Kick-off: V-tail fixed-wing FPV plane, 1000 mm span

We sell model aircraft from a catalogue to hobby pilots, flying clubs and university labs. They want a small electric camera plane that one person can carry to a field, put together, throw and fly by its own video picture. Plan for 5,000 a year.

What it must do:

- Span 1000 mm. Taken apart, no piece may be longer than 800 mm. Wings and tail go on and off by hand, without tools, and a wing must not go on with its wiring left unplugged.
- Flying mass 1300 g at most, with battery and both cameras.
- One hand launches it, with a squeeze of up to 50 N, so it must not stall above 12 m/s.
- It has no wheels and lands on short grass.
- Cruise for 0.6 h at an average of 70 W. Customers use four-cell 14.8 V packs with XT60 plugs.
- Survive a 4 g pull-up, keep full control up to 30 m/s, and take 10 N at a tail tip when somebody knocks it.
- Work outdoors in dry weather, from 0 to 40 °C.

What it must carry:

- An action camera, 62 x 45 x 33 mm and 116 g, and a flight camera 19 mm square with a 14 mm lens barrel. Both look forward with nothing in the picture. Some customers will leave the action camera at home, and the plane must still fly safely.
- An autopilot with the standard 30.5 mm square of M3 holes.
- A GPS receiver 22 mm square, with a clear view of the sky.
- A video transmitter and a radio receiver, which must not disturb each other.

Battery and action camera are changed in the field, so they must be reachable by hand.

Processes and suppliers are open. Please come back with a layout, the numbers behind it, and a plain statement of anything that misses these targets.

# The design

Positions are in millimetres: x from the centre plane, y aft from the brow of the nose, z up from the skid's runners.

**1. What the throw and the pull-up ask**

I design for 1.32 kg. With 15.4 dm² of wing and a lift coefficient of 1.2, stall is √(2 × 12.95 / (1.225 × 0.154 × 1.2)) = 10.7 m/s. A 4 g pull-up puts 26 N on each half wing, centred about 235 out. At 30 m/s the dynamic pressure is 551 Pa.

**2. Propeller behind, cameras in front**

A nose propeller would turn in both pictures and meet the grass first, so the motor goes to the tail. The cameras stand side by side: 62 + 19 = 81 wide, in a bay of 85. That sets the width of the nose.

The motor axis is at z 76, so a 152 (6 inch) propeller just reaches the runners' plane. A 7 inch one would hang 13 below it.

**3. Energy and balance**

0.6 h at 70 W is 42 Wh. A 3.3 Ah pack holds 14.8 × 3.3 = 48.8 Wh; a 2.2 Ah pack holds only 32.6. The pack weighs 330 g, so it also sets the balance. Centred at y 145, it puts the balance at y 277, a quarter of the 166 root chord behind the leading edge at y 236. Moulded marks under the wings show the place.

**4. A hollow foam airframe**

Moulded foam survives grass landings and suits 5,000 a year; a built-up wooden frame would need hours of handwork per plane. Our grade weighs 150 g/l. One solid wing would be about 0.69 × 18.5 × 155 × 430 mm = 0.85 litre, so the pair would weigh 255 g. The whole airframe can have only about 380 g of foam.

- Each wing is therefore a ribbed shell with 3.1 skins under a glued 3.4 cover.
- The fuselage is two halves, with sides 7.5 thick at rims and frames and 4 between them.
- Where the hand grips, from y 214 to 358, the sides keep 7.5, less a tread recess 0.8 deep.

**5. Wings that plug themselves in**

A one-piece wing breaks the 800 limit. Two wings slide on a carbon tube, 8 x 6 x 700. The root frames hold it about 45 out, so the moment is 26 × 190 = 4.9 N·m. Over a section modulus of 34.4 mm³ that is 144 MPa, a small part of what pultruded carbon bears, upward of 600 even in compression.

A peg 56 behind the tube sets the incidence. It enters first and guides a 2 x 4 pin plug into its socket, so the wing cannot go home unplugged. An M4 thumb screw, turned from inside the fuselage, holds each wing. An O-ring keeps the screw in its frame when the wing is off.

**6. A tail that lifts off in one piece**

Two panels at 41° stand on a cowl whose tongue slides under the fuselage deck; one knob holds it down. A 3 mm aluminium joiner runs 56 into each panel. Under 10 N at the tip, 150 out, its 5.5 deep root sees 1,500 / 15.1 = 99 MPa, against about 275 at yield. Two short lower fins add side area behind the balance point. They are screwed on, because they get knocked.

**7. Four control surfaces, one kind of servo**

Full dynamic pressure on an aileron, 258 x 34, gives 551 × 0.258 × 0.034² / 2 = 0.08 N·m at the hinge. A ruddervator needs about 0.03. A 9 g servo stalls at 0.22 N·m. Through the linkage that is at least 0.29 at the hinge, and 0.12 can be held.

The hinge is a PET film, 0.125 thick, across a 2 mm gap. At 25° it bends to a radius of 4.6, a strain of 1.4%. Steel pushrods with ball links leave no slop to speak of.

**8. The motor and its screws**

A 2216 outrunner of 1300 rpm/V gives 0.00735 × 40 = 0.29 N·m at 40 A and drives the propeller directly; its own two ball bearings carry the shaft. Its base screws enter from the front, which cannot be reached once it is in the fuselage. So it is first screwed to an aluminium cross, and four screws outside the motor's rim then hold the cross to a glass-filled nylon mount.

**9. Power, radios and air**

- 14 AWG leads run from the battery through a 50 A fuse to the 40 A controller. Its 5 V, 3 A regulator feeds the servos alone (4 × 0.7 = 2.8 A at stall). A separate 5 V, 2 A converter on the power board feeds the avionics, so a stalled servo cannot reset the autopilot.
- Video transmitter and radio receiver sit in opposite wings, about 750 apart. Each is taped to a 0.5 aluminium cover in the airstream, which cools the transmitter.
- Wing leads lie in moulded grooves. Tail leads unplug by hand under the cowl.
- Air enters at the chin and over the cowl, and leaves under the belly and round the motor.
- The GPS receiver sits on the deck behind the wing.

**How the pieces are made**

- *Foam mouldings:* fuselage halves, wings and covers, control surfaces, tail panels, hatches, cowl, lower fins, camera insert. Keys, slots and tabs have lead-ins and end play for the foam's scatter in shrinkage.
- *Injection mouldings:* ASA for the nose cap, root frames, root blocks, cross bar, grilles, GPS surround, hatch pulls and knob, because it stands sunlight; PA6 for the skid, edge guards and horns, because it stands rubbing and knocks; PA6-GF30 for the motor mount.
- *Laser-cut:* plywood tray, decks and former; aluminium joiner and cross, then tumbled and anodised.
- *Die-cut:* hinge films and bay covers.
- *Cut and threaded wire:* pushrods.
- *Sawn from 25 x 12 steel bar, then painted:* the block that replaces the action camera. Its edges are rounded, because the battery lies against it.
- *Bought:* motor, propeller, controller, servos, ball links, carbon, magnets, battery, cameras, avionics, connectors and fasteners. The power board is our own.

**Order of assembly**

1. Glue a carbon tube and a magnet into each fuselage half. Lay tray and decks into the left half and close the right half on them.
2. Fit former and motor mount from above and the exhaust grille from below, then the boards.
3. Add root frames, cross bar, skid and lower fins.
4. Fit flight camera, nose cap, GPS receiver, motor and propeller.
5. Build the tail and the wings as units, each with its servos and linkages. Give each root frame its socket, thumb screw and O-ring.
6. At the field: tail, spar, wings, action camera or steel block, battery, hatches.

The hatches have tongues in front and magnets behind. Opening them gives access to battery, camera, boards and thumb screws.

**Check against the brief**

- Span 1000: met. Longest loose piece: met, the 700 spar.
- Rigging by hand, wing wiring that connects itself: met, with two thumb screws and one knob.
- Battery and action camera reachable by hand: met, through the front hatch, the battery first.
- Flying mass 1300 g: **missed**. I estimate 1,304 g plus 20 g of loose wiring, about 2% over, so there is no room for further payload. Foam of 120 g/l, except in the tail panels and cowl, must save these 24 g and 30 g for a larger pack (380 × 30 / 150 = 76 at most); it dents more easily, and whether it also makes up for the heavier folding propeller is to be weighed.
- Stall below 12 m/s: 10.7 by calculation; to be tested.
- 50 N squeeze: I expect a dent of about 1 mm, and more in the lighter foam; to be tested.
- One-hand throw: the propeller follows the hand, so the autopilot holds the motor still until it has sensed the throw and the hand is clear; the delay is to be tested.
- Grass landing: **missed**. The skid takes the rubbing, but a blade that stops upright reaches the ground line. Land with the motor off. It needs a folding propeller, whose mass and balance have to be worked out and whose thrust has to be tested, and a controller set to brake, or the blades may windmill instead of folding.
- 0.6 h at 70 W from a pack with an XT60 plug: **missed**. It would take 42 of 48.8 Wh and fly the pack down to 14%; landing with 20% left gives 0.56 h. It needs 3.6 Ah: 0.8 × 3.6 × 14.8 = 42.6 Wh, with fit and balance to be worked out. In the cold, to be tested. Whether cruise really takes 70 W is to be tested.
- 4 g: the spar holds; the root frames and the foam round it are to be tested.
- Control at 30 m/s: the servos have the torque; flutter and the hold of the hatch magnets are to be tested.
- 10 N at a tail tip: the joiner holds, but it presses the foam with about 0.8 MPa, and the foam cowl and its one knob must pass the load on; to be tested.
- 0 to 40 °C: to be tested. The video transmitter may run well over 50 K above the air on the ground, so it should be switched on just before launch. Its cover could burn a hand, so the autopilot has a cut-off for its supply and uses it on the ground before that; how soon is to be tested.
- Cameras, autopilot and GPS receiver: all fit. The GPS receiver sees the sky clear, as even the tail tips rise only about 25° above its horizon. The brow starts about 58° above the action camera's axis, so a clear picture with very wide lenses is to be tested. Separation of the radios: to be tested.
- Without the action camera: the battery moves forward, but by itself that leaves the balance 9 behind the marks. That should be stable but touchy. So every plane comes with an 80 g block of painted steel, 34 x 25 x 12, under the camera's strap, and it stays there until the camera takes its place. With the battery against it, it restores the balance. To be tested.
- 5,000 a year: the processes suit it; tooling is not costed.

The model that follows doesn't have the lighter foam, the larger pack or the folding propeller, and these decide whether the plane meets your targets. It shows the action camera in place, so the steel block isn't in it either. The tests of the motor hold, the transmitter's cut-off and the flight with the 80 g block hold up its release, because people could get hurt if one of them fails.

design.py (build123d, millimetres) builds the pieces and their assembly, and ends with product, the parts list, where each made piece names the folder of its shop programs. Its other words: bodies: what moves as one, the first standing still; joins: how the copies of a body hold; joints: a tree, each at 0 in the pose drawn; loops: pins that close a linkage; cables: drawn only; order: each copy with the way it comes from, and how far; show: about six seconds of the product at work; flexes: a piece that bends as the hinge; yearly: how many are made in a year; spec: the ratings, loads, sizes and flows of such a product; drives: what moves each axis; balances: it walks, flies, swims or balances. Part 1 of 3:

FILE: design.py
"""V-tail pusher FPV plane of 1000 mm span. x: toward the left wing, y: aft from the brow of the nose, z: up from the skid's runners."""
import functools
import math
from bisect import bisect

from build123d import *


# ---------------------------------------------------------------- fuselage
SPAN, LENGTH = 1000, 660
NOSE_Y, TAIL_Y = 22, 620  # the ends of the foam
SIDE_X, SIDE_Y, SIDE_Z = 54.5, 110, 18  # a point on the flat side
TAPER, LEAN = 0.038, 0.08  # the side runs in toward the tail and toward the top
# station, belly, top, width lost to the nose, lean added, crown of the belly, radius of the corners
BODY_ROWS = [(-2, 19.5, 71, 10.4, -0.02, 2.6, 6), (10, 15, 74.8, 7.6, 0, 2.6, 6.3), (22, 10.5, 78.6, 4.9, 0.018, 2.6, 6.8), (35, 8.2, 82.5, 2.6, 0.03, 2.6, 7.5),
             (50, 7, 86, 1.1, 0.03, 2.6, 8), (72, 6.6, 90.5, 0.2, 0.02, 2.6, 8), (110, 6.2, 95, 0, 0, 2.6, 8), (150, 5.9, 97, 0, 0, 2.6, 8), (200, 5.7, 96.5, 0, 0, 2.6, 7),
             (235, 5.6, 96, 0, 0, 2.6, 7), (335, 5.5, 99, 0, 0, 2.6, 7), (360, 11, 100, 0, 0, 2.2, 7), (405, 22.5, 101, 0, 0, 1.5, 7), (457, 33, 101, 0, 0, 1, 7),
             (528, 46.5, 101, 0, 0, 0.8, 6), (TAIL_Y, 56, 101, 0, 0, 0.8, 6)]
TOP_CROWN = 1.2
FOAM_WALL, THIN_WALL = 7.5, 4  # at rims, rods and frames, and between them
GLUE = 0.08  # bond line
NOSE_SEAM = [(35, 100), (35, 79), (31, 74), (27.5, 68), (29, 60), (34, 51), (38, 42), (40, 33), (43.5, 12), (44, -5)]
FRONT_HATCH_SEAM = [(66, 98), (92, 68), (186, 83.5), (218, 84)]
CROSS_BAR_Y, CROSS_BAR_Z, CROSS_BAR_HALF = (218.4, 233.6), 92, 43
SADDLE_Y, SADDLE_Z = (233.8, 403.3), 88.5
COWL_Y, COWL_SEAT_Z = (457, 624), 94.5
BAY_FLOOR_Z, REAR_FLOOR_Z, DECK_ROOF_Z = 19, 62, 88
WALL_POCKETS = [(60, 56, 392, 0, 58.8), (60, 410, 594, 68.2, DECK_ROOF_Z), (29, 48, 72, 60, 100)]  # out to, from, to, foot, head
FRAMES = [(118, 4), (214, 15), (290, 4)]  # foam ribs across floor and sides: station, width
CAMERA_BAY_HALF, CAMERA_BAY_Z, CAMERA_BAY_END = 42.6, (21, 66.5), 52
EXHAUST_Y, EXHAUST_Z, EXHAUST_HALF = (405, 528), (26.5, 37), 30
GRIP = [(112, 19), (116, 26), (131, 35), (162, 46), (209, 52), (273, 55), (340, 55.5), (405, 57.5), (473, 59), (543, 60.5), (590, 63), (543, 56), (473, 45), (405, 31), (339, 16), (274, 15.5), (147, 16), (118, 16.5)]
GRIP_DEPTH, TREAD_PITCH, TREAD_SIZE = 0.8, 7, (7, 2.6, 0.6)
THROW_Y = (FRAMES[1][0], 358)  # the sides keep their full thickness where the hand grips them for the throw
HALF_KEYS = [(214, 11.6), (36, 74.3), (470, 47), (451, 94.5)]  # the first sets the halves lengthwise
KEY_SIZE, KEY_TAPER = (4, 7, 4), (1.5, 0.5)  # deep, long, high; lost a side at the tip
LEAD_IN, END_PLAY = 1.5, 0.8  # of tabs and keys, for the scatter of the foam's shrinkage
ROD_SIDE, ROD_BORE, ROD_LENGTH, ROD_START = 3, 2, 480, (54, 63.5)
MAGNET_D, MAGNET_T = 6, 3
FRONT_MAGNET = (37.5, 207, 84)
CENTRE_MAGNETS = [(x, 403.4, 89.5) for x in (20, 0, -20)]
GPS_Y, GPS_SIDE, GPS_Z, GPS_SURROUND = 430.5, 22, (93, 103.5), (35, 27, 3)  # the surround: foot, top, height

# ---------------------------------------------------------------- plywood and electrics
PLY, THICK_PLY, TAB, TAB_LENGTH = 2, 3, 3.4, 14
TRAY_Y, TRAY_Z, TRAY_HALF, TRAY_TABS = (19.5, 226), BAY_FLOOR_Z, 22, (118, 214)  # its nose is the floor of the camera bay
DECK_Y, DECK_Z, DECK_HALF, DECK_TABS = (283, 396), 46, 21, (290, 368)
ESC_DECK_Y, ESC_DECK_Z, ESC_DECK_HALF, ESC_DECK_TABS = (476, 518), 56, 24, (496,)
FORMER_Y, FORMER_Z = 403.4, (72, 96)
BATTERY_SIZE, BATTERY_Y = (44, 136, 30), 145  # balances the plane on the marks under the wings
# Without the action camera the battery goes forward into the camera bay, and the plane balances 9 behind the marks; the 80 g steel block that comes with it, under the camera's strap and with the battery against it, puts it on them.
BATTERY_PAD, BATTERY_PAD_Y = (40, 130, 2), 130
BATTERY_Z = TRAY_Z + PLY + BATTERY_PAD[2]
STRAP_WIDTH, STRAP_T = 16, 1.2  # it passes round the tray, which is open at both sides and below
STACK_Y, STACK_PITCH, SPACERS = 315, 30.5, (3, 15)  # the standard 30.5 mm board pattern; under the power board and over it
TEE_NUT = (4, 1.8, 10, 0.8)  # M3: barrel across and high, flange across and thick
BOARD_SIZE, BOARD_RADIUS = (42, 66, 1.6), 3
WIRE_X, WIRE_Y, SENSE_X = 4.4, 27.5, -17.5  # the board's holes for the power leads, and its socket for the autopilot
VOLTS, FULL_AMPS, AVIONICS_AMPS = 14.8, 40, 0.9
POWER_D, SIGNAL_D, CORE_D, FEED_CORE_D = 3.4, 1.6, 0.84, 1.3  # 14 AWG, multi-core cable, one core of a servo lead, 22 AWG
XT60_X, XT60_Y, XT60_SIZE, XT60_PITCH = 35.5, 114, (8, 16, 15.5), 7.2  # the pair lies beside the battery, under the front hatch
ESC_PLUG_Y = 387  # a second pair, under the centre hatch
TAIL_PLUG, TAIL_PLUG_AT = (8, 30, 2.6), (19.5, 493)
PILOT_SIDE, HEADER_Y, HEADER_T, CHANNELS = 37, 13.8, 2.5, 5
PIN_PITCH, PIN_SIZE, PIN_TAIL, SERVO_PLUG_HIGH = 2.54, (0.64, 6), 3, 14  # standard 2.54 mm servo pins
SOCKET_SIZE, SIGNAL_PLUG, PLUG_GRIP = (10.8, 5, 4.2), (8.8, 5.5, 2.8), 0.04  # 1.25 mm keyed plugs of six pins
BULLET_SIZE, BULLETS = (6, 20), {"red": (-11.5, 76), "yellow": (11.5, 72.5), "black": (11.5, 79.5)}  # 4 mm bullet pairs in their sleeves

# ---------------------------------------------------------------- nose
CAP_WALL = 1.2
NOSE_PROFILE = [(0, 80), (0, 68.5), (12.5, 33), (10, 29.5), (9, 23), (10.5, 5)]
FACE_FOOT, FACE_LEAN = (14.5, 33), 9
FPV_LENS, ACTION_LENS = (-32.6, 48.5), (27.5, 50.5)
ACTION_WINDOW, SPARE_LENS_D, FPV_RING_D = (27, 23), 22, 17.6
HOOD_TOP, SILL_STEP = 68.6, (12, 0.8)  # the step in the middle of the sill: half width, height
BROW_CORE_Y, CHIN_CORE_Y = 4, 11.5
CHIN_HALF, CHIN_Z, CHIN_CELLS, CHIN_BACK = 47.5, (18.5, 28), 9, 16.5
FPV_SIDE, FPV_Y = 19, (24.5, 41)
ACTION_BODY, ACTION_HOOD, ACTION_X, ACTION_Y = (62, 45, 25), 8, -20, 19.5
ACTION_STOPS, ACTION_PLAY = (35, 64.2), 0.6  # the heights of two ribs ahead of it
ACTION_STRAP_X, ACTION_STRAP_WIDTH = 7, 12  # binds the camera to the tray; opened, it is the ribbon that draws the camera out
STRAP_WAY = ACTION_STRAP_X + ACTION_STRAP_WIDTH / 2 + 1

# ---------------------------------------------------------------- belly skid
SKID_WALL = 0.8
SKID_PLAN = [(0, 50), (2.5, 50), (2.5, 46), (37, 46), (46, 57), (44, 150), (38.2, 337), (35, 340.5), (0, 337.5)]
SKID_RIBS = {0: [(195, 330), (172, 187)], 10.5: [(106, 154), (175, 186), (190, 224), (247, 292)], 21: [(120, 169), (190, 237), (261, 308)], 30.5: [(135, 165), (176, 186), (205, 232)]}
SKID_RUNNERS = [(0, 104, 172, 4.8), (33, 250, 336, 6), (-33, 250, 336, 6)]  # across, from, to, height

# ---------------------------------------------------------------- wing
WING_LE, WING_TE, TE_THICK = 236, 402, 3
WING_BASE, DIHEDRAL = (50, 89.5), 1.2  # a point of the flat underside
# span, leading edge, thickness, droop
WING_ROWS = [(44, WING_LE, 22.5, 0), (160, WING_LE, 20.8, 0), (265, WING_LE, 19.2, 0), (296, 238, 18.6, 0), (360, 248.5, 17, 0), (416, 262, 15, 0), (452, 275, 13.5, 0)]
TIP_ROWS = [WING_ROWS[-1], (461, 283, 13.3, 2.6), (472, 294.5, 12.2, 8.6), (484, 307.5, 10.5, 15.3), (493, 319, 8, 19.3), (498, 329, 5.6, 20.8), (SPAN / 2, 340, 4, 21)]
# height of the section in thicknesses, at even steps of the root of the chord fraction: under side first
WING_FOIL = (-5, [0, 0.012, 0.042, 0.095, 0.177, 0.3, 0.455, 0.63, 0.795, 0.925, 0.993, 0.98, 0.87, 0.665, 0.37, 0])
HALF_FOIL = [0, 0.135, 0.26, 0.365, 0.44, 0.485, 0.5, 0.5, 0.45, 0.26, 0]
TAIL_FOIL = (-10, [-h for h in HALF_FOIL[:0:-1]] + HALF_FOIL)
ROOT_X, ROOT_WIDTH, FRAME_WALL = 38, 18.5, 1.3  # the root frame's inner face at the leading edge
LADDER_Y, LADDER_Z, LADDER_WINDOWS = (242, 378), 68, 8
ROOT_BLOCK_Y, ROOT_BLOCK_WIDTH, BLOCK_WALL = (271, 348), 10, 1.6
SPAR_AT, SPAR_D, SPAR_BORE, SPAR_LENGTH = (288, 104), 8, 6, 700
SPAR_WAY, SPAR_END_PLAY = SPAR_D + 0.2, 0.8
LOCK_AT, PEG_AT, PEG_D, PEG_LENGTH = (316, 99.5), (344, 96.5), 4, 10  # the peg enters before the plug's pins
LOCK_X, BOSS_END_X, LOCK_BOSS_D = 33.3, 63, 10
KEEPER, KEEPER_WELL = (3.5, 1.5), (7.4, 9)  # an O-ring on the screw keeps it and its washer in the frame: bore, cord; its well, across and deep
BLISTER_Y = (290, 314)
THUMB_SCREW, WAVE_WASHER = (10, 8, 30), (9, 0.5, 4.3)  # M4: head across, high, and length; DIN 137 across, thick, bore
BLOCK_BOSSES = [(SPAR_AT, SPAR_D + 3.2), (LOCK_AT, LOCK_BOSS_D)]
ROOT_PLUG_AT, ROOT_PLUG, ROOT_PLUG_PINS = (332, 93), (10.2, 5.1, 8.5), (4, 2)  # 2.54 mm plug and socket, which mate as the wing slides on
ROOT_PLUG_GAP, SLEEVE_WALL = 0.3, 1.1  # each housing stands back from the joint
GUARD_END, GUARD_BACK, GUARD_WALL = (297, 279), 249, 0.8
GROOVE_WIDTH, GROOVE_DEPTH = 1.2, 0.7
INNER_PANEL = [(80, 286), (105, 260), (270, 260), (218, 354), (80, 354)]
OUTER_PANEL = [(292, 264), (403, 287), (415, 315), (393, 354), (242, 354)]
PANEL_RING, TIP_SEAM = (397, 309, 6), [(441, 291), (441, 362)]
LAMP_SEAM = [(414, 255), (425, 289), (441, 291), (453, 270)]
FENCE_X, FENCE_FOOT = 450, 101.5
FENCE_ROWS = [(287, 1, 4), (298, 3.4, 9.8), (320, 4.2, 12.3), (350, 4.2, 12), (376, 4, 10.4), (386, 1.2, 1.5)]  # station, half width, height
WIRE_GROOVE, WIRE_WIDTH, WIRE_DEPTH = [(85, 332), (213, 332), (224, 340), (335, 340), (356, 319)], 1.8, 4.8
PLUG_POCKET = (90, 324, 340, 7.4)
WING_BAY, BAY_SIZE, BAY_LEDGE, BAY_RADIUS = (376, 309), (50, 30), 3, 2
BAY_COVER_T, BAY_SLOT, BAY_SLOT_RADIUS, BAY_SLOT_AT = 0.5, (3, 8), 0.5, (19.5, 0)  # the cover is the video transmitter's heat sink, in the airstream; a slot to lift it by
BALANCE_MARK = (202, 277)
AILERON_X, AILERON_Y, AILERON_STRIP = (181, 441), 368, (192, 428, 381.5)
WING_SERVO, WING_HORN = (246.5, 319.5), (247.5, 381.5)
COVER_FRONT, COVER_BACK, COVER_T = 246, (INNER_PANEL[3][1], 362), 3.4
COVER_PLAN = [(40, COVER_FRONT), (281, COVER_FRONT), *OUTER_PANEL[:2], LAMP_SEAM[1], TIP_SEAM[0], (AILERON_X[1], COVER_BACK[1]), (AILERON_X[0], COVER_BACK[1]), (AILERON_X[0], COVER_BACK[0]), (40, COVER_BACK[0])]
WING_SKIN, WING_RIB, WING_RIBS = 3.1, 3, (114, 163, 211, 256, 304, 349)
RADIO_SIZE, VIDEO_SIZE = (30, 16, 5), (36, 22, 5)
ANTENNA, ANTENNA_AT, COAX_D = (3, 32), (353, 345), 1.13  # it lies in the hollow behind the bay, clear of carbon and metal

# ---------------------------------------------------------------- centre hatch
CENTRE_HATCH_UNDERSIDE = [(226, 87.5), (226, 91.8), (234.2, 91.8), (234.2, 120), (SADDLE_Y[1] - 0.2, 120), (SADDLE_Y[1] - 0.2, 83.5), (396, 83.5), (390, 88.3), (382, 88.3), (372, 92.5), (367, 96.2), (340, 101.2), (314, 105.6),
                          (SPAR_AT[0] + 5, SPAR_AT[1] + SPAR_D / 2), (SPAR_AT[0] - 5, SPAR_AT[1] + SPAR_D / 2), (264, 106.2), (251, 102.8), (243, 97), (243, 87.5)]
HATCH_STEP_Y, HATCH_STEP_Z, HATCH_STEP_HALF = 371, 92.5, 37
HATCH_FENCE_AT, HATCH_FENCE_ROWS = (30.8, 0, 104), [(247, 0.8, 1.5), (260, 2.2, 8.2), (285, 2.6, 12.2), (315, 2.6, 13), (338, 2.6, 12.6), (346, 1, 3)]  # station, half width, height

# ---------------------------------------------------------------- tail: span along the panel, station, height over its middle plane
V_ANGLE, TAIL_ROOT, TAIL_INCIDENCE, TAIL_PIVOT_Y = 41, (29, 100.8), 1.2, 590
TAIL_ROWS = [(0, 479, 615, 13.5), (134, 567, 641.8, 7.6), (152, 579, 645.4, 4.2)]  # span, leading edge, trailing edge, thickness
TAIL_TIP = [(143, 570), (149.5, 602), (150.5, 623), (139, 646)]
TAIL_STEP = 36
TAIL_HINGE = [(9, 590), (133, 613)]
TAIL_ROD, TAIL_ROD_D = [(2, 526), (131, 588)], 2
TAIL_PANEL, TAIL_TIP_LINE, TAIL_STEP_LINE = [(44, 590), (44, 519), (131, 577), (131, 606)], [(138, 560), (138, 615)], [(TAIL_STEP, 490), (TAIL_STEP, 550)]
TRIM_LINE = [(69.3, 594.6), (70, 589), (105, 595.5), (104.3, 601)]
TAIL_SERVO, TAIL_HORN = (34.4, 560.5, -2.2), (36.5, 608.5)
JOINER_Y, JOINER_ARM, JOINER_DEPTH, JOINER_T = 535, 56, (5.5, 3), 3  # depth at root and tip; each arm crosses over the carbon rod
COWL_DECK_Z = 100.8
SCOOP_ROWS = [(476, 23, 12, 119.6), (500, 23, 11, 120.2), (535, 23, 9.5, 120.2), (580, 23, 9.5, 119.2), (624, 23, 9.5, 117.2)]  # station, half widths at foot and top, top
SCOOP_FOOT, SCOOP_LEAN = 479.5, 38
DUCT = [(17.3, 90), (16.5, 101), (13, 109.5), (7.5, 113.3)]
GRILLE_HALF, GRILLE_DEPTH, GRILLE_T, GRILLE_PITCH = [(17.6, 0.8), (14, 12.2), (8, 17.2)], 3, 1.6, (6.4, 4.4)
KNOB_Y, KNOB_D, KNOB_SEAT_Z, POST_TOP_Z = 558, 16, 114, 108
KNOB_HUB_D, KNOB_FLANGE_Z, KNOB_SQUEEZE = 7, 2.5, 0.5  # the hub stops on the post, and the flange presses the foam
KNOB_BOLT_Z = 1  # the bolt's head lies this far up in the knob
FIN_ROOT, FIN_TIP, FIN_T = (21, 57), (59.5, 24), 4.2  # on the upper face
FIN_BOSS_D, FIN_WASHER = 6.2, (9, 0.8, 3.2)  # ISO 7093 M3: across, thick, bore
FIN_Y, FIN_TIP_Y, FIN_SEAT_Z, FIN_SCREWS = (525, 598), (548, 600), (52, 58.5), (547, 582)

# ---------------------------------------------------------------- drives
MOTOR_Z, FIREWALL_Y, CROSS_T = 76, 604, 2
MOTOR_D, MOTOR_LENGTH, MOTOR_HOLES, CROSS_PITCH = 27.8, 34, (16, 19), 24  # size 2216, M3 base pattern 16 x 19
PROP_D, PROP_PITCH, PROP_HUB, PROP_Y, PROP_POSE = 152, 127, (12, 7), 645, -29
BLADE_ROWS = [(3.5, 7, 3.6), (12, 10, 3), (24, 15.5, 2.2), (38, 17.5, 1.8), (52, 15.5, 1.4), (66, 11, 1.1), (PROP_D / 2, 6, 0.8)]  # radius, chord, thickness
MOUNT_Y, MOUNT_HALF = 541, 19
FIREWALL_Z, FIREWALL_T, FIREWALL_WINDOW = (60, 93), 4.4, 25.4
ESC_SIZE, ESC_Y = (26, 56, 11), 496
SERVO_SIZE, SERVO_SHAFT_IN, SERVO_FOOT, SERVO_LUG = (23, 12, 22), 6, 30.5, (32, 2, 16)  # 9 g class; heights run up from the foot, which lies 30.5 below the arm's face
ARM_HOLES, ARM_T = (12, 9), 2
BALL_D, BALL_OUT, BALL_TOP, LINK_LENGTH, ROD_THREAD = 4.8, 3.6, 5.6, 13, 8  # M2 ball link
HORN_BASE, HORN_HOLES, HORN_T, HORN_CLAMP, HORN_PEGS = (11, 11, 1.4), [(-4, 11), (-3, 7.6)], 2, 6, 3.4
HINGE_GAP, FILM_WIDTH, FILM_T, HINGE_BEVEL = 2, 12, 0.125, 17
AILERON_THROW, TAIL_THROW = 20, 25  # set in the autopilot
HATCH_MARK, FRONT_MARKS, CENTRE_MARK = (6, 0.4), [(31, 88), (31, 138)], (16.5, 268)  # round moulding marks: across, deep
PULLS, PULL_FOOT, PULL_T = [(205, 96.3), (388.5, 100.6)], (6, 9), 3  # the foot: half length, depth

ON_FLOOR = (Align.CENTER, Align.CENTER, Align.MIN)
HANGING = (Align.CENTER, Align.CENTER, Align.MAX)
CUT, KEEP = Mode.SUBTRACT, Mode.INTERSECT


# ================================================================ drawing aids
def tan(degrees):
    return math.tan(math.radians(degrees))


def outline(points, plane=Plane.XY, radius=0):
    """A polygon as a sketch that looks the same way as its plane."""
    if sum(a[0] * b[1] - b[0] * a[1] for a, b in zip(points, [*points[1:], points[0]])) < 0:
        points = points[::-1]
    face = Face(Wire.make_polygon([(u, v, 0) for u, v in points]))
    return plane.location * (face.fillet_2d(radius, face.vertices()) if radius else face)


def prism(points, plane, start, end, radius=0):
    return Solid.extrude(outline(points, plane.offset(start), radius), plane.z_dir * (end - start))


def corners(u0, u1, v0, v1):
    return [(u0, v0), (u1, v0), (u1, v1), (u0, v1)]


def block(x0, x1, y0, y1, z0, z1):
    return prism(corners(x0, x1, y0, y1), Plane.XY, z0, z1)


def both_sides(points):
    """A half outline and its mirror image about u = 0."""
    return [*points, *((-u, v) for u, v in points[::-1] if u)]


def shifted(points, by, closed=True):
    """The line through the points, moved to its left."""
    spots, out = [Vector(*p) for p in points], []
    for k, p in enumerate(spots):
        before = p - spots[k - 1] if closed or k else spots[1] - p
        after = spots[(k + 1) % len(spots)] - p if closed or k < len(spots) - 1 else before
        a, b = (Vector(-v.Y, v.X).normalized() for v in (before, after))
        q = p + (a + b) * (by / (1 + a.dot(b)))
        out.append((q.X, q.Y))
    return out


def track(points, width):
    """The outline of a groove along the points."""
    return shifted(points, width / 2, False) + shifted(points, -width / 2, False)[::-1]


def ring(points, width, plane):
    """A groove round a closed line, as a sketch."""
    inner, outer = sorted((outline(shifted(points, way * width / 2), plane) for way in (1, -1)), key=lambda f: f.area)
    return Face(outer.outer_wire(), [inner.outer_wire()])


def pin(d, start, end, d_end=None):
    """A cylinder or cone from point to point."""
    way = Vector(end) - Vector(start)
    plane = Plane(start, z_dir=way)
    return Solid.make_cone(d / 2, d_end / 2, way.length, plane) if d_end else Solid.make_cylinder(d / 2, way.length, plane)


def faired(rows, at):
    """The row at a station, on curves that pass through the given rows and never overshoot them."""
    k = min(max(bisect([r[0] for r in rows], at) - 1, 0), len(rows) - 2)
    rate = lambda i: [(v - u) / (rows[i + 1][0] - rows[i][0]) for u, v in zip(rows[i], rows[i + 1])]
    slope = lambda i: [2 * p * q / (p + q) if p * q > 0 else 0 for p, q in zip(rate(max(i - 1, 0)), rate(min(i, len(rows) - 2)))]
    h = rows[k + 1][0] - rows[k][0]
    t = (at - rows[k][0]) / h
    return [(1 + 2 * t) * (1 - t) ** 2 * a + t * (1 - t) ** 2 * h * p + t * t * (3 - 2 * t) * b + t * t * (t - 1) * h * q for a, b, p, q in zip(rows[k], rows[k + 1], slope(k), slope(k + 1))]


def steps(start, end, count):
    return [start + (end - start) * k / (count - 1) for k in range(count)]


def ridge(rows, place=Location(), count=9):
    """A rounded ridge along y that stands on z = 0, through rows of station, half width and height."""
    wires = []
    for y, half, high in (faired(rows, at) for at in steps(rows[0][0], rows[-1][0], count)):
        arch = Edge.make_bezier((half, y, 0), (0.8 * half, y, high * 4 / 3), (-0.8 * half, y, high * 4 / 3), (-half, y, 0))
        wires.append(Wire([arch, Edge.make_line((-half, y, 0), (half, y, 0))]))
    return place * Solid.make_loft(wires)


def mirrored(shape):
    return shape.mirror(Plane.YZ)


def pair(shape):
    return [shape, mirrored(shape)]


def right_hand(left):
    with BuildPart() as part:
        add(left)
        mirror(about=Plane.YZ, mode=Mode.REPLACE)
    return part.part


# ================================================================ the skins
def side_x(y, z):
    return SIDE_X - TAPER * (y - SIDE_Y) - LEAN * (z - SIDE_Z)


def side_plane(inset):
    """The fuselage's flat left side, moved in; u runs aft and v up, as y and z do."""
    return Plane((side_x(0, 0) - inset, 0, 0), x_dir=(-TAPER, 1, 0), z_dir=(1, TAPER, LEAN))


def body_section(y, inset):
    _, belly, top, lost, lean, crown, radius = faired(BODY_ROWS, y)
    belly, top, radius = belly + inset, top - inset, radius - inset
    half = lambda z: side_x(y, z) - lost - lean * (z - SIDE_Z) - inset
    low, high = belly + crown, top - TOP_CROWN
    spots = [(half(low) - radius, low), (half(low + radius), low + radius), (half(high - radius), high - radius), (half(high) - radius, high)]
    knees = [(half(low), low + 2 * crown * radius / spots[0][0]), (half(high), high - 2 * TOP_CROWN * radius / spots[3][0])]
    at = lambda p, way=1: (way * p[0], y, p[1])
    edges = [Edge.make_bezier(at(spots[0], -1), (0, y, belly - crown), at(spots[0])), Edge.make_bezier(at(spots[3]), (0, y, top + TOP_CROWN), at(spots[3], -1))]
    for way in (1, -1):
        edges += [Edge.make_bezier(at(spots[0], way), at(knees[0], way), at(spots[1], way)), Edge.make_line(at(spots[1], way), at(spots[2], way)),
                  Edge.make_bezier(at(spots[2], way), at(knees[1], way), at(spots[3], way))]
    return Wire([edges[k] for k in (0, 2, 3, 4, 1, 7, 6, 5)])


@functools.cache
def body_skin(inset=0.0):
    return Solid.make_loft([body_section(y, inset) for y in steps(BODY_ROWS[0][0], TAIL_Y, 41)])


def belly_z(x, y):
    _, belly, _, lost, _, crown, radius = faired(BODY_ROWS, y)
    return belly + crown * (x / (side_x(y, belly + crown) - lost - radius)) ** 2


def foil_points(table, lead, trail, thick, inset=0.0):
    first, heights = table
    blunt = TE_THICK / 2 if first == -10 else TE_THICK
    roots = [(first + k) / 10 for k in range(len(heights))]
    line = [Vector(lead + (trail - lead) * u * u, h * thick + (math.copysign(blunt * u ** 6, u) if u > 0 or first == -10 else 0)) for u, h in zip(roots, heights)]
    ways = [(line[min(k + 1, len(line) - 1)] - line[max(k - 1, 0)]).normalized() for k in range(len(line))]
    if first > -10:
        ways[0] = Vector(-1, 0)
    return [(p.X + inset * w.Y, p.Y - inset * w.X) for p, w in zip(line, ways)]


def foil(table, x, lead, trail, thick, base=0.0, inset=0.0):
    """An aerofoil across x, from its under side round the nose to its blunt trailing edge."""
    spots = [Vector(x, y, base + z) for y, z in foil_points(table, lead, trail, thick, inset)]
    spots[-1] = Vector(x, trail - inset, spots[-1].Z)
    heel = Vector(x, trail - inset, spots[0].Z)
    if table[0] == -10:
        return Wire([Edge.make_spline([heel, *spots[1:]], parameters=list(range(len(spots)))), Edge.make_line(spots[-1], heel)])
    ends = [Vector(0, -0.1 * (trail - lead), 0), (spots[-1] * 3 - spots[-2] * 4 + spots[-3]) / 2]
    return Wire([Edge.make_spline(spots, ends, parameters=list(range(len(spots))), scale=False), Edge.make_line(spots[-1], heel), Edge.make_line(heel, spots[0])])


def wing_base(x):
    return WING_BASE[1] + tan(DIHEDRAL) * (x - WING_BASE[0])


def wing_top(x, y):
    _, lead, thick, _ = faired(WING_ROWS, x)
    return wing_base(x) + faired(foil_points(WING_FOIL, lead, WING_TE, thick)[5:], y)[1]


def wing_section(row, inset=0.0):
    x, lead, thick, droop = row
    return foil(WING_FOIL, x, lead, WING_TE, thick, wing_base(x) - droop, inset)


@functools.cache
def wing_skin(inset=0.0):
    return Solid.make_loft([wing_section(faired(WING_ROWS, x), inset) for x in steps(WING_ROWS[0][0], WING_ROWS[-1][0], 15)])


def root_skin(x0, inset0, x1, inset1):
    """The wing's root section drawn along x, with draft if the insets differ."""
    _, lead, thick, _ = faired(WING_ROWS, ROOT_X + ROOT_WIDTH)
    return Solid.make_loft([foil(WING_FOIL, x, lead, WING_TE, thick, wing_base(ROOT_X + ROOT_WIDTH), inset) for x, inset in ((x0, inset0), (x1, inset1))], ruled=True)


def root_x(y, out=0.0):
    """The root frames follow the fuselage's taper."""
    return ROOT_X + out - TAPER * (y - WING_LE)


def root_slab(inner, outer, y0=200, y1=430, z0=40, z1=140, draft=0.0):
    """What lies between two planes parallel to the root frame's inner face."""
    lean = tan(draft) * (outer - inner)
    return prism([(root_x(y0, inner), y0), (root_x(y0 + lean, outer), y0 + lean), (root_x(y1 - lean, outer), y1 - lean), (root_x(y1, inner), y1)], Plane.XY, z0, z1)


@functools.cache
def tail_skin(inset=0.0):
    return Solid.make_loft([foil(TAIL_FOIL, *row, inset=inset) for row in TAIL_ROWS], ruled=True)


def tail_top(span, y):
    (_, *root), (end, *tip) = TAIL_ROWS[:2]
    return faired(foil_points(TAIL_FOIL, *(a + (b - a) * span / end for a, b in zip(root, tip)))[10:], y)[1]


UNDERSIDE = Plane((0, 0, wing_base(0)), x_dir=(1, 0, tan(DIHEDRAL)), z_dir=(-tan(DIHEDRAL), 0, 1))
TAIL_PLACE = {way: Location((way * TAIL_ROOT[0], 0, TAIL_ROOT[1]), (0, -way * V_ANGLE, 0)) * Location((0, TAIL_PIVOT_Y, 0), (TAIL_INCIDENCE, 0, 0)) * Location((0, -TAIL_PIVOT_Y, 0)) for way in (1, -1)}
ALONG_Y = Plane((0, 0, 0), x_dir=(1, 0, 0), z_dir=(0, -1, 0))  # u is x, v is z, and offsets run forward


# ================================================================ hinges and linkages
class Control:
    """A control surface of the left side with its hinge, servo, horn and pushrod, in the coordinates of its panel."""

    def __init__(self, hinge, slope, span, shaft, seat, holes, rod_length):
        start, end = map(Vector, hinge)
        along = (end - start).normalized()
        aft = Vector(0, 0, 1).cross(along).normalized() - Vector(0, 0, slope)
        self.hinge, self.length = Plane(start, x_dir=along, z_dir=along.cross(aft)), (end - start).length
        self.span, self.aft = Vector(span), Vector(0, 1, 0)
        self.down = self.aft.cross(self.span)
        self.shaft, self.seat, self.rod_length = Vector(shaft), Vector(seat), rod_length
        self.arm, self.horn_hole = ARM_HOLES[holes], HORN_HOLES[holes]

    def room(self):
        """The notch for the surface, and the land for the film."""
        return [self.hinge.location * block(0, self.length, -HINGE_GAP / 2, 70, -25, 25), self.land()]

    def land(self):
        return self.hinge.location * block(0, self.length, -FILM_WIDTH / 2 - 0.2, FILM_WIDTH / 2 + 0.2, 0, 5)

    def blank(self):
        """What the surface keeps of its panel's skin: bevelled under the hinge, with a gap at each end."""
        front = HINGE_GAP / 2
        return self.hinge.location * prism([(front, 9), (front, -2.6), (front + 22 * tan(HINGE_BEVEL + 7), -24.6), (60, -24.6), (60, 9)], Plane.YZ, 1, self.length - 1)

    def horn_seats(self):
        """The pad that the horn clamps, and what is cleared for its base, backplate and pegs."""
        at, (long, wide, _) = Plane(self.seat, x_dir=self.aft, z_dir=self.down).location, HORN_BASE
        room = corners(-long / 2 - 0.1, long / 2 + 0.1, -wide / 2 - 0.1, wide / 2 + 0.1)
        return [at * prism(room, Plane.XY, -HORN_CLAMP, 0)], [at * prism(room, Plane.XY, 0, 5), at * prism(room, Plane.XY, -HORN_CLAMP - 8, -HORN_CLAMP),
                                                             *(at * pin(2.1, (u, 0, 1), (u, 0, -HORN_CLAMP - 1)) for u in (-HORN_PEGS, HORN_PEGS))]

    def servo_pocket(self, extra=0.0):
        """The bed of the case and its lugs, and the bay in which the arm swings; extra takes both that much deeper."""
        plane = Plane(self.shaft, x_dir=self.span, z_dir=-self.down)
        (long, wide, high), (lugs, lug_t, lug_at), fit = SERVO_SIZE, SERVO_LUG, GLUE
        front, rear, foot, ear = SERVO_SHAFT_IN - long - fit, SERVO_SHAFT_IN + fit, -SERVO_FOOT - fit, (lugs - long) / 2
        lug = (lug_at - SERVO_FOOT - fit, lug_at + lug_t - SERVO_FOOT + fit)
        bed = [(foot, front), (lug[0], front), (lug[0], front - ear), (lug[1], front - ear), (lug[1], front), (high - SERVO_FOOT + fit, front), (high - SERVO_FOOT + fit, -11),
               (-3.5, -11), (-3.5, rear), (lug[1], rear), (lug[1], rear + ear), (lug[0], rear + ear), (lug[0], rear), (foot, rear)]
        return [prism(bed, plane, -20, wide / 2 + extra), prism(corners(-6.5, 8, -12.5, 12.5), plane, -20, 4.2 + extra, 2.5)]


WING_SPAN_WAY = tuple(UNDERSIDE.x_dir)
AILERON = Control([(x, AILERON_Y, wing_top(x, AILERON_Y) - 0.5) for x in AILERON_X], 0.19, WING_SPAN_WAY,
                  (*WING_SERVO, wing_base(WING_SERVO[0]) + SERVO_SIZE[1] / 2), (*WING_HORN, wing_base(WING_HORN[0])), 0, 46)
RUDDERVATOR = Control([(s, y, tail_top(s, y) - 0.45) for s, y in TAIL_HINGE], 0.07, (1, 0, 0), TAIL_SERVO, (*TAIL_HORN, -HORN_CLAMP / 2), 1, 32)


class Linkage:
    """Where the pieces of one control stand in the aircraft. way is 1 on the left and -1 on the right."""

    def __init__(self, name, control, place, way, throw):
        flip = lambda v: Vector(way * v.X, v.Y, v.Z)
        point = lambda p: flip((place * Location(p)).position)
        arrow = lambda v: point(v) - point(Vector())
        self.name, self.throw = name, throw
        self.span, self.aft, self.down = span, aft, down = [arrow(v) for v in (control.span, control.aft, control.down)]
        self.shaft, seat = point(control.shaft), point(control.seat)
        self.hinge_at, self.hinge_axis = point(control.hinge.from_local_coords((control.length / 2, 0, FILM_T / 2))), arrow(control.hinge.x_dir) * way
        self.up = arrow(control.hinge.z_dir)
        frame = lambda at, x, z: Plane(at, x_dir=x, z_dir=z - x * z.dot(x)).location
        self.film = frame(point(control.hinge.from_local_coords((control.length / 2, 0, 0))), self.hinge_axis, self.up)
        self.case, self.arm = frame(self.shaft, aft, span), frame(self.shaft, down, span)
        self.horn, self.backplate = frame(seat, aft, down), frame(seat - down * HORN_CLAMP, aft, -down)
        faces = [self.shaft + down * control.arm, seat + aft * control.horn_hole[0] + down * control.horn_hole[1] + span * (HORN_T / 2)]
        self.centres = first, second = [p + span * BALL_OUT for p in faces]
        self.along = along = (second - first).normalized()
        self.balls = [frame(p, aft, span) for p in faces]
        self.screws = [frame(p + span * BALL_TOP, aft, span) for p in faces]
        self.nuts = [frame(p - span * ARM_T, aft, -span) for p in faces]
        self.links = [frame(first, along, span), frame(second, -along, span)]
        self.rod = Plane((first + second) / 2 - along * (control.rod_length / 2), z_dir=along).location


LINKAGES = [Linkage("left aileron", AILERON, Location(), 1, AILERON_THROW), Linkage("right aileron", AILERON, Location(), -1, AILERON_THROW),
            Linkage("left ruddervator", RUDDERVATOR, TAIL_PLACE[1], 1, TAIL_THROW), Linkage("right ruddervator", RUDDERVATOR, TAIL_PLACE[1], -1, TAIL_THROW)]


# ================================================================ fuselage
def inner_x(y, z):
    return side_x(y, z) - FOAM_WALL


def ahead_of_nose_seam(by=0.0):
    seam = [(-70, y + by, z) for y, z in NOSE_SEAM]
    wave = Edge.make_spline(seam[1:-1])
    rest = Wire.make_polygon([seam[-2], seam[-1], (-70, -10, -5), (-70, -10, 100), seam[0], seam[1]], close=False)
    return Solid.extrude(Face(Wire([wave, *rest.edges()])), (140, 0, 0))


def fin_roof(drop=0.0):
    """All that lies under the lower fins' upper face, or that far below it."""
    (x0, z0), (x1, z1) = FIN_ROOT, FIN_TIP
    slope = (z0 - z1) / (x1 - x0)
    peak = z0 + slope * x0 - drop * math.hypot(1, slope)
    seat = lambda y: FIN_SEAT_Z[0] + (FIN_SEAT_Z[1] - FIN_SEAT_Z[0]) * (y - FIN_Y[0]) / (FIN_Y[1] - FIN_Y[0]) - drop
    with BuildPart() as roof:
        extrude(outline([(0, peak), (120, peak - 120 * slope), (-120, peak - 120 * slope)], ALONG_Y.offset(-480)), amount=-170)
        extrude(outline([(480, seat(480)), (650, seat(650)), (650, -40), (480, -40)], Plane.YZ), amount=130, both=True, mode=KEEP)
    return roof.part


def fin_plan(grow=0.0):
    half = [(24, FIN_Y[0]), (32, FIN_Y[0] + 4), (FIN_TIP[0], FIN_TIP_Y[0]), (FIN_TIP[0], FIN_TIP_Y[1]), (FIN_ROOT[0], FIN_Y[1])]
    return prism(shifted(both_sides(half), -grow), Plane.XY, 0, 70)


def fin_screw_z(y):
    return FIN_SEAT_Z[0] + (FIN_SEAT_Z[1] - FIN_SEAT_Z[0]) * (y - FIN_Y[0]) / (FIN_Y[1] - FIN_Y[0]) - FIN_T + 1.1


def grip_recess():
    """The hand grip: a shallow recess with a herringbone tread."""
    floor = side_plane(GRIP_DEPTH)
    edge = outline(shifted(GRIP, 2.6))
    long, wide, high = TREAD_SIZE
    spots = [(GRIP[0][0] + TREAD_PITCH * i, GRIP[0][1] + TREAD_PITCH * j, 45 if (i + j) % 2 else -45) for i in range(70) for j in range(7)]
    lozenge = [(-long / 2, 0), (0, -wide / 2), (long / 2, 0), (0, wide / 2)]
    with BuildPart() as recess:
        extrude(outline(GRIP, floor), amount=3)
        extrude([floor.location * Location((u, v, 0), turn) * outline(lozenge) for u, v, turn in spots if edge.is_inside((u, v, 0))], amount=high, mode=CUT)
    return recess.part


def rod_place(way):
    y, z = ROD_START
    return Plane((way * (inner_x(y, z) + ROD_SIDE / 2), y, z), x_dir=(way, TAPER, 0), z_dir=(-way * TAPER, 1, 0)).location


def deck_outline(ends, z, half, tabs):
    """A spine with outriggers, which end in chamfered tabs in the foam."""
    points = [(half, ends[0])]
    for y in tabs:
        tip, front, rear = inner_x(y, z) + TAB, y - TAB_LENGTH / 2, y + TAB_LENGTH / 2
        points += [(half, front), (tip - LEAD_IN, front), (tip, front + LEAD_IN), (tip, rear - LEAD_IN), (tip - LEAD_IN, rear), (half, rear)]
    return both_sides([*dict.fromkeys([*points, (half, ends[1])])])


def tab_slot(y, z):
    """It flares toward the bay."""
    wall, top, half = inner_x(y, z), z + PLY + GLUE, TAB_LENGTH / 2 + END_PLAY
    low, high = max(z - LEAD_IN, BAY_FLOOR_Z), top + LEAD_IN
    return prism([(wall - 4, low), (wall, low), (wall + LEAD_IN, z), (wall + TAB + 0.3, z), (wall + TAB + 0.3, top), (wall + LEAD_IN, top), (wall, high), (wall - 4, high)], ALONG_Y, -y - half, -y + half)


TRAY, DECK, ESC_DECK = (TRAY_Y, TRAY_Z, TRAY_HALF, TRAY_TABS), (DECK_Y, DECK_Z, DECK_HALF, DECK_TABS), (ESC_DECK_Y, ESC_DECK_Z, ESC_DECK_HALF, ESC_DECK_TABS)
TABS = [(y, z) for _, z, _, tabs in (TRAY, DECK, ESC_DECK) for y in tabs]


def former_outline(grow=0.0):
    """It slides aft between the walls, into the front of the fuselage's deck."""
    low, high = FORMER_Z
    return both_sides([(inner_x(FORMER_Y + THICK_PLY, z) - GLUE + grow, z + way * grow) for z, way in ((low, -1), (high, 1))])


def blister():
    """The swelling under the root frame."""
    front, rear = BLISTER_Y
    lens = lambda x, deep: Wire([Edge.make_three_point_arc((x, front, SADDLE_Z + 1), (x, (front + rear) / 2, SADDLE_Z - deep), (x, rear, SADDLE_Z + 1)), Edge.make_line((x, rear, SADDLE_Z + 1), (x, front, SADDLE_Z + 1))])
    return Solid.make_loft([lens(root_x(rear, 1.2), 2.6), lens(root_x(rear, 14.2), 1.8)], ruled=True)


def wall_pockets():
    """Thin the floor and sides between the frames, the rod, the hand's grip and the pads round the decks' tabs."""
    half = TAB_LENGTH / 2 + END_PLAY + 3
    with BuildPart() as pockets:
        add([block(-1, x, *window) for x, *window in WALL_POCKETS])
        add([block(-2, 70, y - wide / 2, y + wide / 2, -1, 60) for y, wide in FRAMES], mode=CUT)
        add(block(0, 70, *THROW_Y, -1, 60).split(side_plane(FOAM_WALL), keep=Keep.TOP), mode=CUT)
        add([block(inner_x(y, z) - 2, 70, y - half, y + half, z - 10 if z == TRAY_Z else z - 4.5, z + PLY + 4.5 if z == TRAY_Z else 60) for y, z in TABS], mode=CUT)
        add(body_skin(THIN_WALL), mode=KEEP)
    return pockets.part

@functools.cache
def fuselage_shell():
    """The left half, without its keys."""
    (lip_y, ramp_y), (lip_z, roof_z) = EXHAUST_Y, EXHAUST_Z
    with BuildPart() as bay:
        with BuildSketch(Plane.YZ.offset(-1)):
            Polygon((CAMERA_BAY_END - 4, CAMERA_BAY_Z[0]), (CAMERA_BAY_END, BAY_FLOOR_Z), (356, BAY_FLOOR_Z), (392, lip_z), (lip_y - 3, lip_z), (lip_y - 3, roof_z + THIN_WALL), (456, 45), (462, 52), (478, 52), (482, 47.2),
                    (515, 50), (FIN_Y[0] - 2, 55.4), (MOUNT_Y - 6, REAR_FLOOR_Z), (FIREWALL_Y - 5, REAR_FLOOR_Z), (FIREWALL_Y - 5, 110), (COWL_Y[0] + 1, 110), (COWL_Y[0] + 1, DECK_ROOF_Z), (FORMER_Y, DECK_ROOF_Z), (FORMER_Y, 110),
                    (80, 110), (80, 74), (62, 72), (CAMERA_BAY_END - 4, CAMERA_BAY_Z[1]), align=None)
        extrude(amount=60)
        split(bisect_by=side_plane(FOAM_WALL), keep=Keep.BOTTOM)
        add(block(-1, 40, FRONT_MAGNET[1] - 7, FRONT_MAGNET[1] + 7, FRONT_MAGNET[2] - 8, 112) - block(-2, FRONT_MAGNET[0] - 6.5, 0, 300, 0, 120), mode=CUT)  # pad for the magnet
    with BuildPart() as half:
        add(body_skin())
        add(block(0, 80, NOSE_Y, TAIL_Y + 5, -10, 120), mode=KEEP)
        add(ahead_of_nose_seam() - body_skin(CAP_WALL + GLUE), mode=CUT)  # spigot for the nose cap
        with BuildSketch(Plane.YZ.offset(-1)):  # seats of the hatches, cross bar, root frames and cowl
            Polygon(*FRONT_HATCH_SEAM, (FRONT_HATCH_SEAM[-1][0], CROSS_BAR_Z), (SADDLE_Y[0], CROSS_BAR_Z), (SADDLE_Y[0], SADDLE_Z), (SADDLE_Y[1], SADDLE_Z), (SADDLE_Y[1], 115), (FRONT_HATCH_SEAM[0][0], 115), align=None)
            Polygon(*corners(COWL_Y[0], TAIL_Y + 5, COWL_SEAT_Z, 115), align=None)
        extrude(amount=70, mode=CUT)
        add(bay.part, mode=CUT)
        add(wall_pockets(), mode=CUT)
        add(block(-1, CAMERA_BAY_HALF, NOSE_Y - 1, CAMERA_BAY_END, *CAMERA_BAY_Z), mode=CUT)
        add(block(-1, STRAP_WAY, NOSE_Y - 1, CAMERA_BAY_END + 1, CAMERA_BAY_Z[1] - 1, CAMERA_BAY_Z[1] + STRAP_T), mode=CUT)  # the camera's strap
        sunk = TRAY_Z - STRAP_T - 0.3  # under that strap, and as the tray's lead-in over the frames
        add(prism([(-1, sunk), (STRAP_WAY, sunk), (STRAP_WAY + 3, TRAY_Z), (TRAY_HALF + 0.3, TRAY_Z), (TRAY_HALF + 0.3, TRAY_Z + PLY + 1), (-1, TRAY_Z + PLY + 1)], ALONG_Y, 1 - NOSE_Y, -TRAY_Y[1]), mode=CUT)
        add(block(-1, MOUNT_HALF + 3 + GLUE, FIREWALL_Y - 5.1, FIREWALL_Y + GLUE, 60, 110), mode=CUT)  # slot for the firewall
        add(block(-1, MOUNT_HALF, FIREWALL_Y - 1, TAIL_Y + 1, 60, 110), mode=CUT)  # motor bay
        add(block(-1, 15.5, FIREWALL_Y + 6, TAIL_Y + 1, 40, 61), mode=CUT)
        with BuildSketch(Plane.YZ.offset(-1)):  # exhaust and its ramp
            Polygon((lip_y - 4, lip_z), (lip_y, lip_z), (lip_y, 10), (ramp_y, 10), (ramp_y, belly_z(0, ramp_y) + 0.3), (lip_y + 3, roof_z), (lip_y - 4, roof_z), align=None)
        add(extrude(amount=40, mode=Mode.PRIVATE) & prism([(-2, 390), (EXHAUST_HALF, 390), (EXHAUST_HALF, lip_y + 3), (EXHAUST_HALF - 3, ramp_y + 1), (-2, ramp_y + 1)], Plane.XY, 0, 70), mode=CUT)
        add(fin_roof() & fin_plan(0.2), mode=CUT)
        add([pin(7.4, (0, y, 45), (0, y, REAR_FLOOR_Z + 1)) for y in FIN_SCREWS], mode=CUT)
        add(block(-1, GPS_SIDE / 2 + 0.2, GPS_Y - GPS_SIDE / 2 - 0.2, GPS_Y + GPS_SIDE / 2 + 0.2, GPS_Z[0], 110), mode=CUT)
        add(block(-1, 17.6, GPS_Y - 17.6, GPS_Y + 17.6, GPS_Z[1] - 3.2, 110), mode=CUT)  # seat of the surround
        add(block(-1, SIGNAL_PLUG[0] / 2 + 0.6, GPS_Y - 11, GPS_Y - 5, DECK_ROOF_Z - 1, GPS_Z[0] + 1), mode=CUT)  # passes its lead with the plug
        add(root_slab(-10, FRAME_WALL + GLUE, LADDER_Y[0] - 0.3, LADDER_Y[1] + 0.3, LADDER_Z - 0.3), mode=CUT)
        add(block(20, 60, BLISTER_Y[0] + 1, BLISTER_Y[1] - 1, SADDLE_Z - 2.9, 100), mode=CUT)  # clears the frame's blister
        add([tab_slot(*at) for at in TABS], mode=CUT)
        add(prism(former_outline(2 * GLUE), ALONG_Y, -FORMER_Y - THICK_PLY, -SADDLE_Y[1] + 0.5), mode=CUT)
        add(rod_place(1) * block(-4, ROD_SIDE / 2, -ROD_SIDE / 2 - GLUE, ROD_SIDE / 2 + GLUE, -0.5, ROD_LENGTH + 0.5), mode=CUT)
        add(pin(MAGNET_D + 0.1, Vector(FRONT_MAGNET) - (0, 0, MAGNET_T), Vector(FRONT_MAGNET) + (0, 0, 1)), mode=CUT)
        add(grip_recess(), mode=CUT)
    return half.part


def keys(fit=0.0):
    """Tapered keys on the left half's glue face; with a fit, their sockets in the right half."""
    deep, long, high = KEY_SIZE
    section = lambda x, y, z, along, up: outline(corners(y - along, y + along, z - up, z + up), Plane.YZ.offset(x)).outer_wire()
    plays = [END_PLAY if fit and k else fit for k in range(len(HALF_KEYS))]
    return [Solid.make_loft([section(-deep * f, y, z, long / 2 + play - KEY_TAPER[0] * f, high / 2 + fit - KEY_TAPER[1] * f) for f in (-0.1, 1.1 if fit else 1)], ruled=True) for (y, z), play in zip(HALF_KEYS, plays)]


def make_left_fuselage_half():
    with BuildPart() as half:
        add(fuselage_shell())
        add(keys())
    return half.part


def make_right_fuselage_half():
    with BuildPart() as half:
        add(fuselage_shell())
        mirror(about=Plane.YZ, mode=Mode.REPLACE)
        add(keys(GLUE), mode=CUT)
    return half.part


def pull_slot(y, z):
    half, deep = PULL_FOOT
    return block(-PULL_T / 2 - 0.05, PULL_T / 2 + 0.05, y - half - 0.1, y + half + 0.1, z - deep - 0.6, z + 5)  # with room for the gate's vestige


def hatch_marks(foot, *spots):
    return [pin(HATCH_MARK[0], (way * x, y, foot), (way * x, y, 120)) for x, y in spots for way in (1, -1)]


def make_front_hatch():
    seam = shifted(FRONT_HATCH_SEAM, 0.1, False)
    end = FRONT_HATCH_SEAM[-1][0] - 0.3
    with BuildPart() as hollow:
        add([block(-60, 60, 92, end - THIN_WALL, 60, 100), block(-29, 29, 84, 93, 60, 100), block(-29, 29, 79, 85, 60, 82)])
        add(pair(block(FRONT_MAGNET[0] - 6.5, 61, FRONT_MAGNET[1] - 6.5, end, 59, 101)), mode=CUT)  # pads for the magnets
        add(block(-PULL_T / 2 - 3.5, PULL_T / 2 + 3.5, PULLS[0][0] - PULL_FOOT[0] - 3.5, end, 59, 101), mode=CUT)  # and for the pull
        add(body_skin(THIN_WALL), mode=KEEP)
    with BuildPart() as hatch:
        add(body_skin())
        with BuildSketch(Plane.YZ):
            Polygon(*seam[:-1], (end, FRONT_MAGNET[2] + 0.1), (end, 115), (seam[0][0], 115), align=None)
        extrude(amount=70, both=True, mode=KEEP)
        add(hollow.part, mode=CUT)
        for x in (way * (inner_x(80, 82) - 5.3) for way in (1, -1)):  # tongues under the nose deck, against the bay's walls
            extrude(outline([(72, 67.5), (72, 72.7), (80.6, 73.7), (80.6, 84), (90, 84), (90, 67.5)], Plane.YZ.offset(x)), amount=5, both=True)
        add(pair(pin(MAGNET_D + 0.1, Vector(FRONT_MAGNET) - (0, 0, 1), Vector(FRONT_MAGNET) + (0, 0, MAGNET_T))), mode=CUT)
        add(pull_slot(*PULLS[0]), mode=CUT)
        add(block(-35, 35, 108, 123, 90, 110) - body_skin(GROOVE_DEPTH), mode=CUT)  # plain badge field
        add([mark - body_skin(HATCH_MARK[1]) for mark in hatch_marks(85, *FRONT_MARKS)], mode=CUT)
    return hatch.part


def make_centre_hatch():
    end = SADDLE_Y[1] - 0.2
    plan = both_sides([(root_x(220, -0.3), 220), (root_x(410, -0.3), 410)])
    with BuildPart() as step:  # the rear end rises to the fuselage's deck
        with BuildSketch(ALONG_Y.offset(-HATCH_STEP_Y)):
            with BuildLine():
                Polyline((-HATCH_STEP_HALF, HATCH_STEP_Z + 3), (-HATCH_STEP_HALF, HATCH_STEP_Z), (HATCH_STEP_HALF, HATCH_STEP_Z), (HATCH_STEP_HALF, HATCH_STEP_Z + 3))
                Spline(*both_sides([(HATCH_STEP_HALF, HATCH_STEP_Z + 3), (34.5, 98.8), (29, 100.2), (15, 100.8), (0, 101)]))
            make_face()
        extrude(amount=HATCH_STEP_Y - end)
    with BuildPart() as hatch:
        add(root_skin(-45, -0.9, 45, -0.9))
        extrude(outline([(226, 80), (226, 91.8), (238, 91.8), (242, 94), (end, 92), (end, 80)], Plane.YZ), amount=44, both=True)
        extrude(outline(CENTRE_HATCH_UNDERSIDE, Plane.YZ), amount=50, both=True, mode=KEEP)
        extrude(outline(plan, Plane.XY.offset(70)), amount=60, mode=KEEP)
        add(pair(block(24, 50, 220, 252, 80, SADDLE_Z + 1)) + pair(block(24, 50, 220, 237, 80, 91.9)), mode=CUT)  # leaves the tongue
        add(pair(block(28, 50, HATCH_STEP_Y, 410, 80, SADDLE_Z + 0.3)), mode=CUT)  # clears the fuselage's walls
        add(prism(corners(-24, 24, 247, HATCH_STEP_Y + 5), Plane.XY, 97.5, 125, 5) - root_skin(-46, 0.1, 46, 0.1), mode=CUT)  # sunk panel
        add([mark - root_skin(-46, 0.1 + HATCH_MARK[1], 46, 0.1 + HATCH_MARK[1]) for mark in hatch_marks(105, CENTRE_MARK)], mode=CUT)
        add(step.part)
        fence = ridge(HATCH_FENCE_ROWS, Location(HATCH_FENCE_AT), 12)
        add([f - root_skin(-47, 1.5, 47, 1.5) for f in pair(fence)])
        add([pin(MAGNET_D + 0.1, (x, y - MAGNET_T - 0.2, z), (x, y + 1, z)) for x, y, z in CENTRE_MAGNETS], mode=CUT)
        add(pull_slot(*PULLS[1]), mode=CUT)
    return hatch.part


def make_hatch_pull():
    half, deep = PULL_FOOT
    with BuildPart() as pull:
        with BuildSketch(Plane.YZ) as fin:
            Polygon((-half, -deep), (half, -deep), (half, 1), (7.5, 14.5), (1.5, 14.5), (-half, 1), align=None)
            fillet(fin.vertices().group_by(Axis.Y)[-1], 1.5)
            with Locations((1.2, 3), (2.6, 7), (4, 11)):
                Circle(1.25, mode=CUT)
        extrude(amount=PULL_T / 2, both=True)
    return pull.part


def make_cross_bar():
    front, rear = CROSS_BAR_Y
    with BuildPart() as bar:
        with BuildSketch(ALONG_Y.offset(-front)):
            with BuildLine():
                Polyline((-CROSS_BAR_HALF, 0.8), (-CROSS_BAR_HALF, 0), (CROSS_BAR_HALF, 0), (CROSS_BAR_HALF, 0.8))
                Spline(*both_sides([(CROSS_BAR_HALF, 0.8), (38, 2.2), (20, 2.8), (0, 3)]))
            make_face()
        extrude(amount=front - rear)
        with BuildSketch(Plane.XY.offset(-0.1)):  # cored from below
            with Locations((0, (front + rear) / 2)), GridLocations(19.6, 0, 4, 1):
                RectangleRounded(18.8, rear - front - 2.2, 1)
        extrude(amount=1.2, mode=CUT)
    return bar.part


# ================================================================ nose and belly
FACE = Plane((0, *FACE_FOOT), x_dir=(1, 0, 0), z_dir=(0, -1, -tan(FACE_LEAN)))  # the camera face, which leans forward under the brow


def nose_room(inset=0.0):
    """The inside of the nose cap, or that far into its wall."""
    back = CAP_WALL - inset
    foot, brow, chin = FACE_FOOT[0] + back, HOOD_TOP + 0.2 + back, CHIN_Z[0] - 0.1 - back
    profile = [(BROW_CORE_Y - inset, 93), (BROW_CORE_Y - inset, brow + 0.1), (foot - (brow - FACE_FOOT[1]) * tan(FACE_LEAN), brow), (foot, FACE_FOOT[1]), (CHIN_BACK - inset, FACE_FOOT[1] - 2),
               (CHIN_BACK - inset, chin), (CHIN_CORE_Y - inset, chin - 0.1), (CHIN_CORE_Y - inset, 0), (70, 0), (70, 93)]
    with BuildPart() as room:
        add(body_skin(back))
        extrude(outline(profile, Plane.YZ), amount=70, both=True, mode=KEEP)
    return room.part


def chin_cells():
    """The air inlet between its vanes; each cell widens toward the front."""
    low, high = CHIN_Z
    pitch, middle = 2 * CHIN_HALF / CHIN_CELLS, (low + high) / 2
    with BuildPart() as cells:
        with BuildSketch(ALONG_Y.offset(-CHIN_BACK - 0.5)):
            with Locations((0, middle)):
                SlotOverall(2 * CHIN_HALF, high - low)
            with Locations(*[((k - CHIN_CELLS / 2) * pitch, middle) for k in range(1, CHIN_CELLS)]):
                Rectangle(1.5, 20, mode=CUT)
        extrude(amount=12, taper=-1)
    return cells.part


def make_nose_cap():
    with BuildPart() as cap:
        add(body_skin())
        extrude(outline([*NOSE_PROFILE, (NOSE_PROFILE[-1][0], -5), (60, -5), (60, 100), (0, 100)], Plane.YZ), amount=70, both=True, mode=KEEP)
        upper = ridge([(12, 0.7, 0.6), (22, 1.3, 5.2), (37, 1.7, 7.8)], Location((48.2, 0, 51), (0, 90, 0)), 5)
        lower = ridge([(16, 0.8, 1.5), (26, 1.4, 9.6), (46, 1.9, 13.9)], Location((47.2, 0, 17.6), (0, 122, 0)), 7)
        add([*pair(upper), *pair(lower)])  # strakes
        add(ahead_of_nose_seam(-0.05), mode=KEEP)
        hood = lambda y, grow: outline(both_sides([(47.2 + grow, FACE_FOOT[1] - 0.6 - grow), (43.8 + grow, HOOD_TOP + grow)]), ALONG_Y.offset(-y), 4.5 + grow)
        add(Solid.make_loft([hood(16, 0).outer_wire(), hood(-1, 0.3).outer_wire()], ruled=True) & prism(corners(-70, 70, -20, 60), FACE, 0, 30), mode=CUT)
        half, high = SILL_STEP
        extrude(outline(both_sides([(half + 1, FACE_FOOT[1] - 2), (half, FACE_FOOT[1] - 0.6 + high)]), ALONG_Y.offset(-FACE_FOOT[0] - 0.5)), amount=FACE_FOOT[0] + 0.5 - NOSE_PROFILE[2][0], taper=1)
        add(nose_room(), mode=CUT)
        add(chin_cells(), mode=CUT)
        for z in ACTION_STOPS:
            for ends in ((ACTION_X + 4, 2 * ACTION_STRAP_X - STRAP_WAY), (STRAP_WAY, ACTION_X + ACTION_BODY[0] - 5)):
                extrude(outline(corners(*ends, z - 0.6, z + 0.6), ALONG_Y.offset(0.05 - ACTION_Y)), amount=ACTION_Y - FACE_FOOT[0] - CAP_WALL / 2 + (z - FACE_FOOT[1]) * tan(FACE_LEAN), taper=-0.7)
        with BuildSketch(ALONG_Y.offset(-19)):
            with Locations(FPV_LENS):
                Circle(7.3)
            with Locations(ACTION_LENS):
                RectangleRounded(ACTION_WINDOW[0] + 0.6, ACTION_WINDOW[1] + 0.6, 3)
        extrude(amount=12, mode=CUT)
        with BuildSketch(FACE):  # knock-out for a camera in the middle, and the ring round the flight camera's lens
            with Locations((1, 16)):
                Circle(SPARE_LENS_D / 2)
                Circle(SPARE_LENS_D / 2 - 0.8, mode=CUT)
            with Locations((FPV_LENS[0], (FPV_LENS[1] - FACE_FOOT[1]) / math.cos(math.radians(FACE_LEAN)))):
                Circle(FPV_RING_D / 2)
        extrude(amount=0.2, both=True, mode=CUT)
    return cap.part
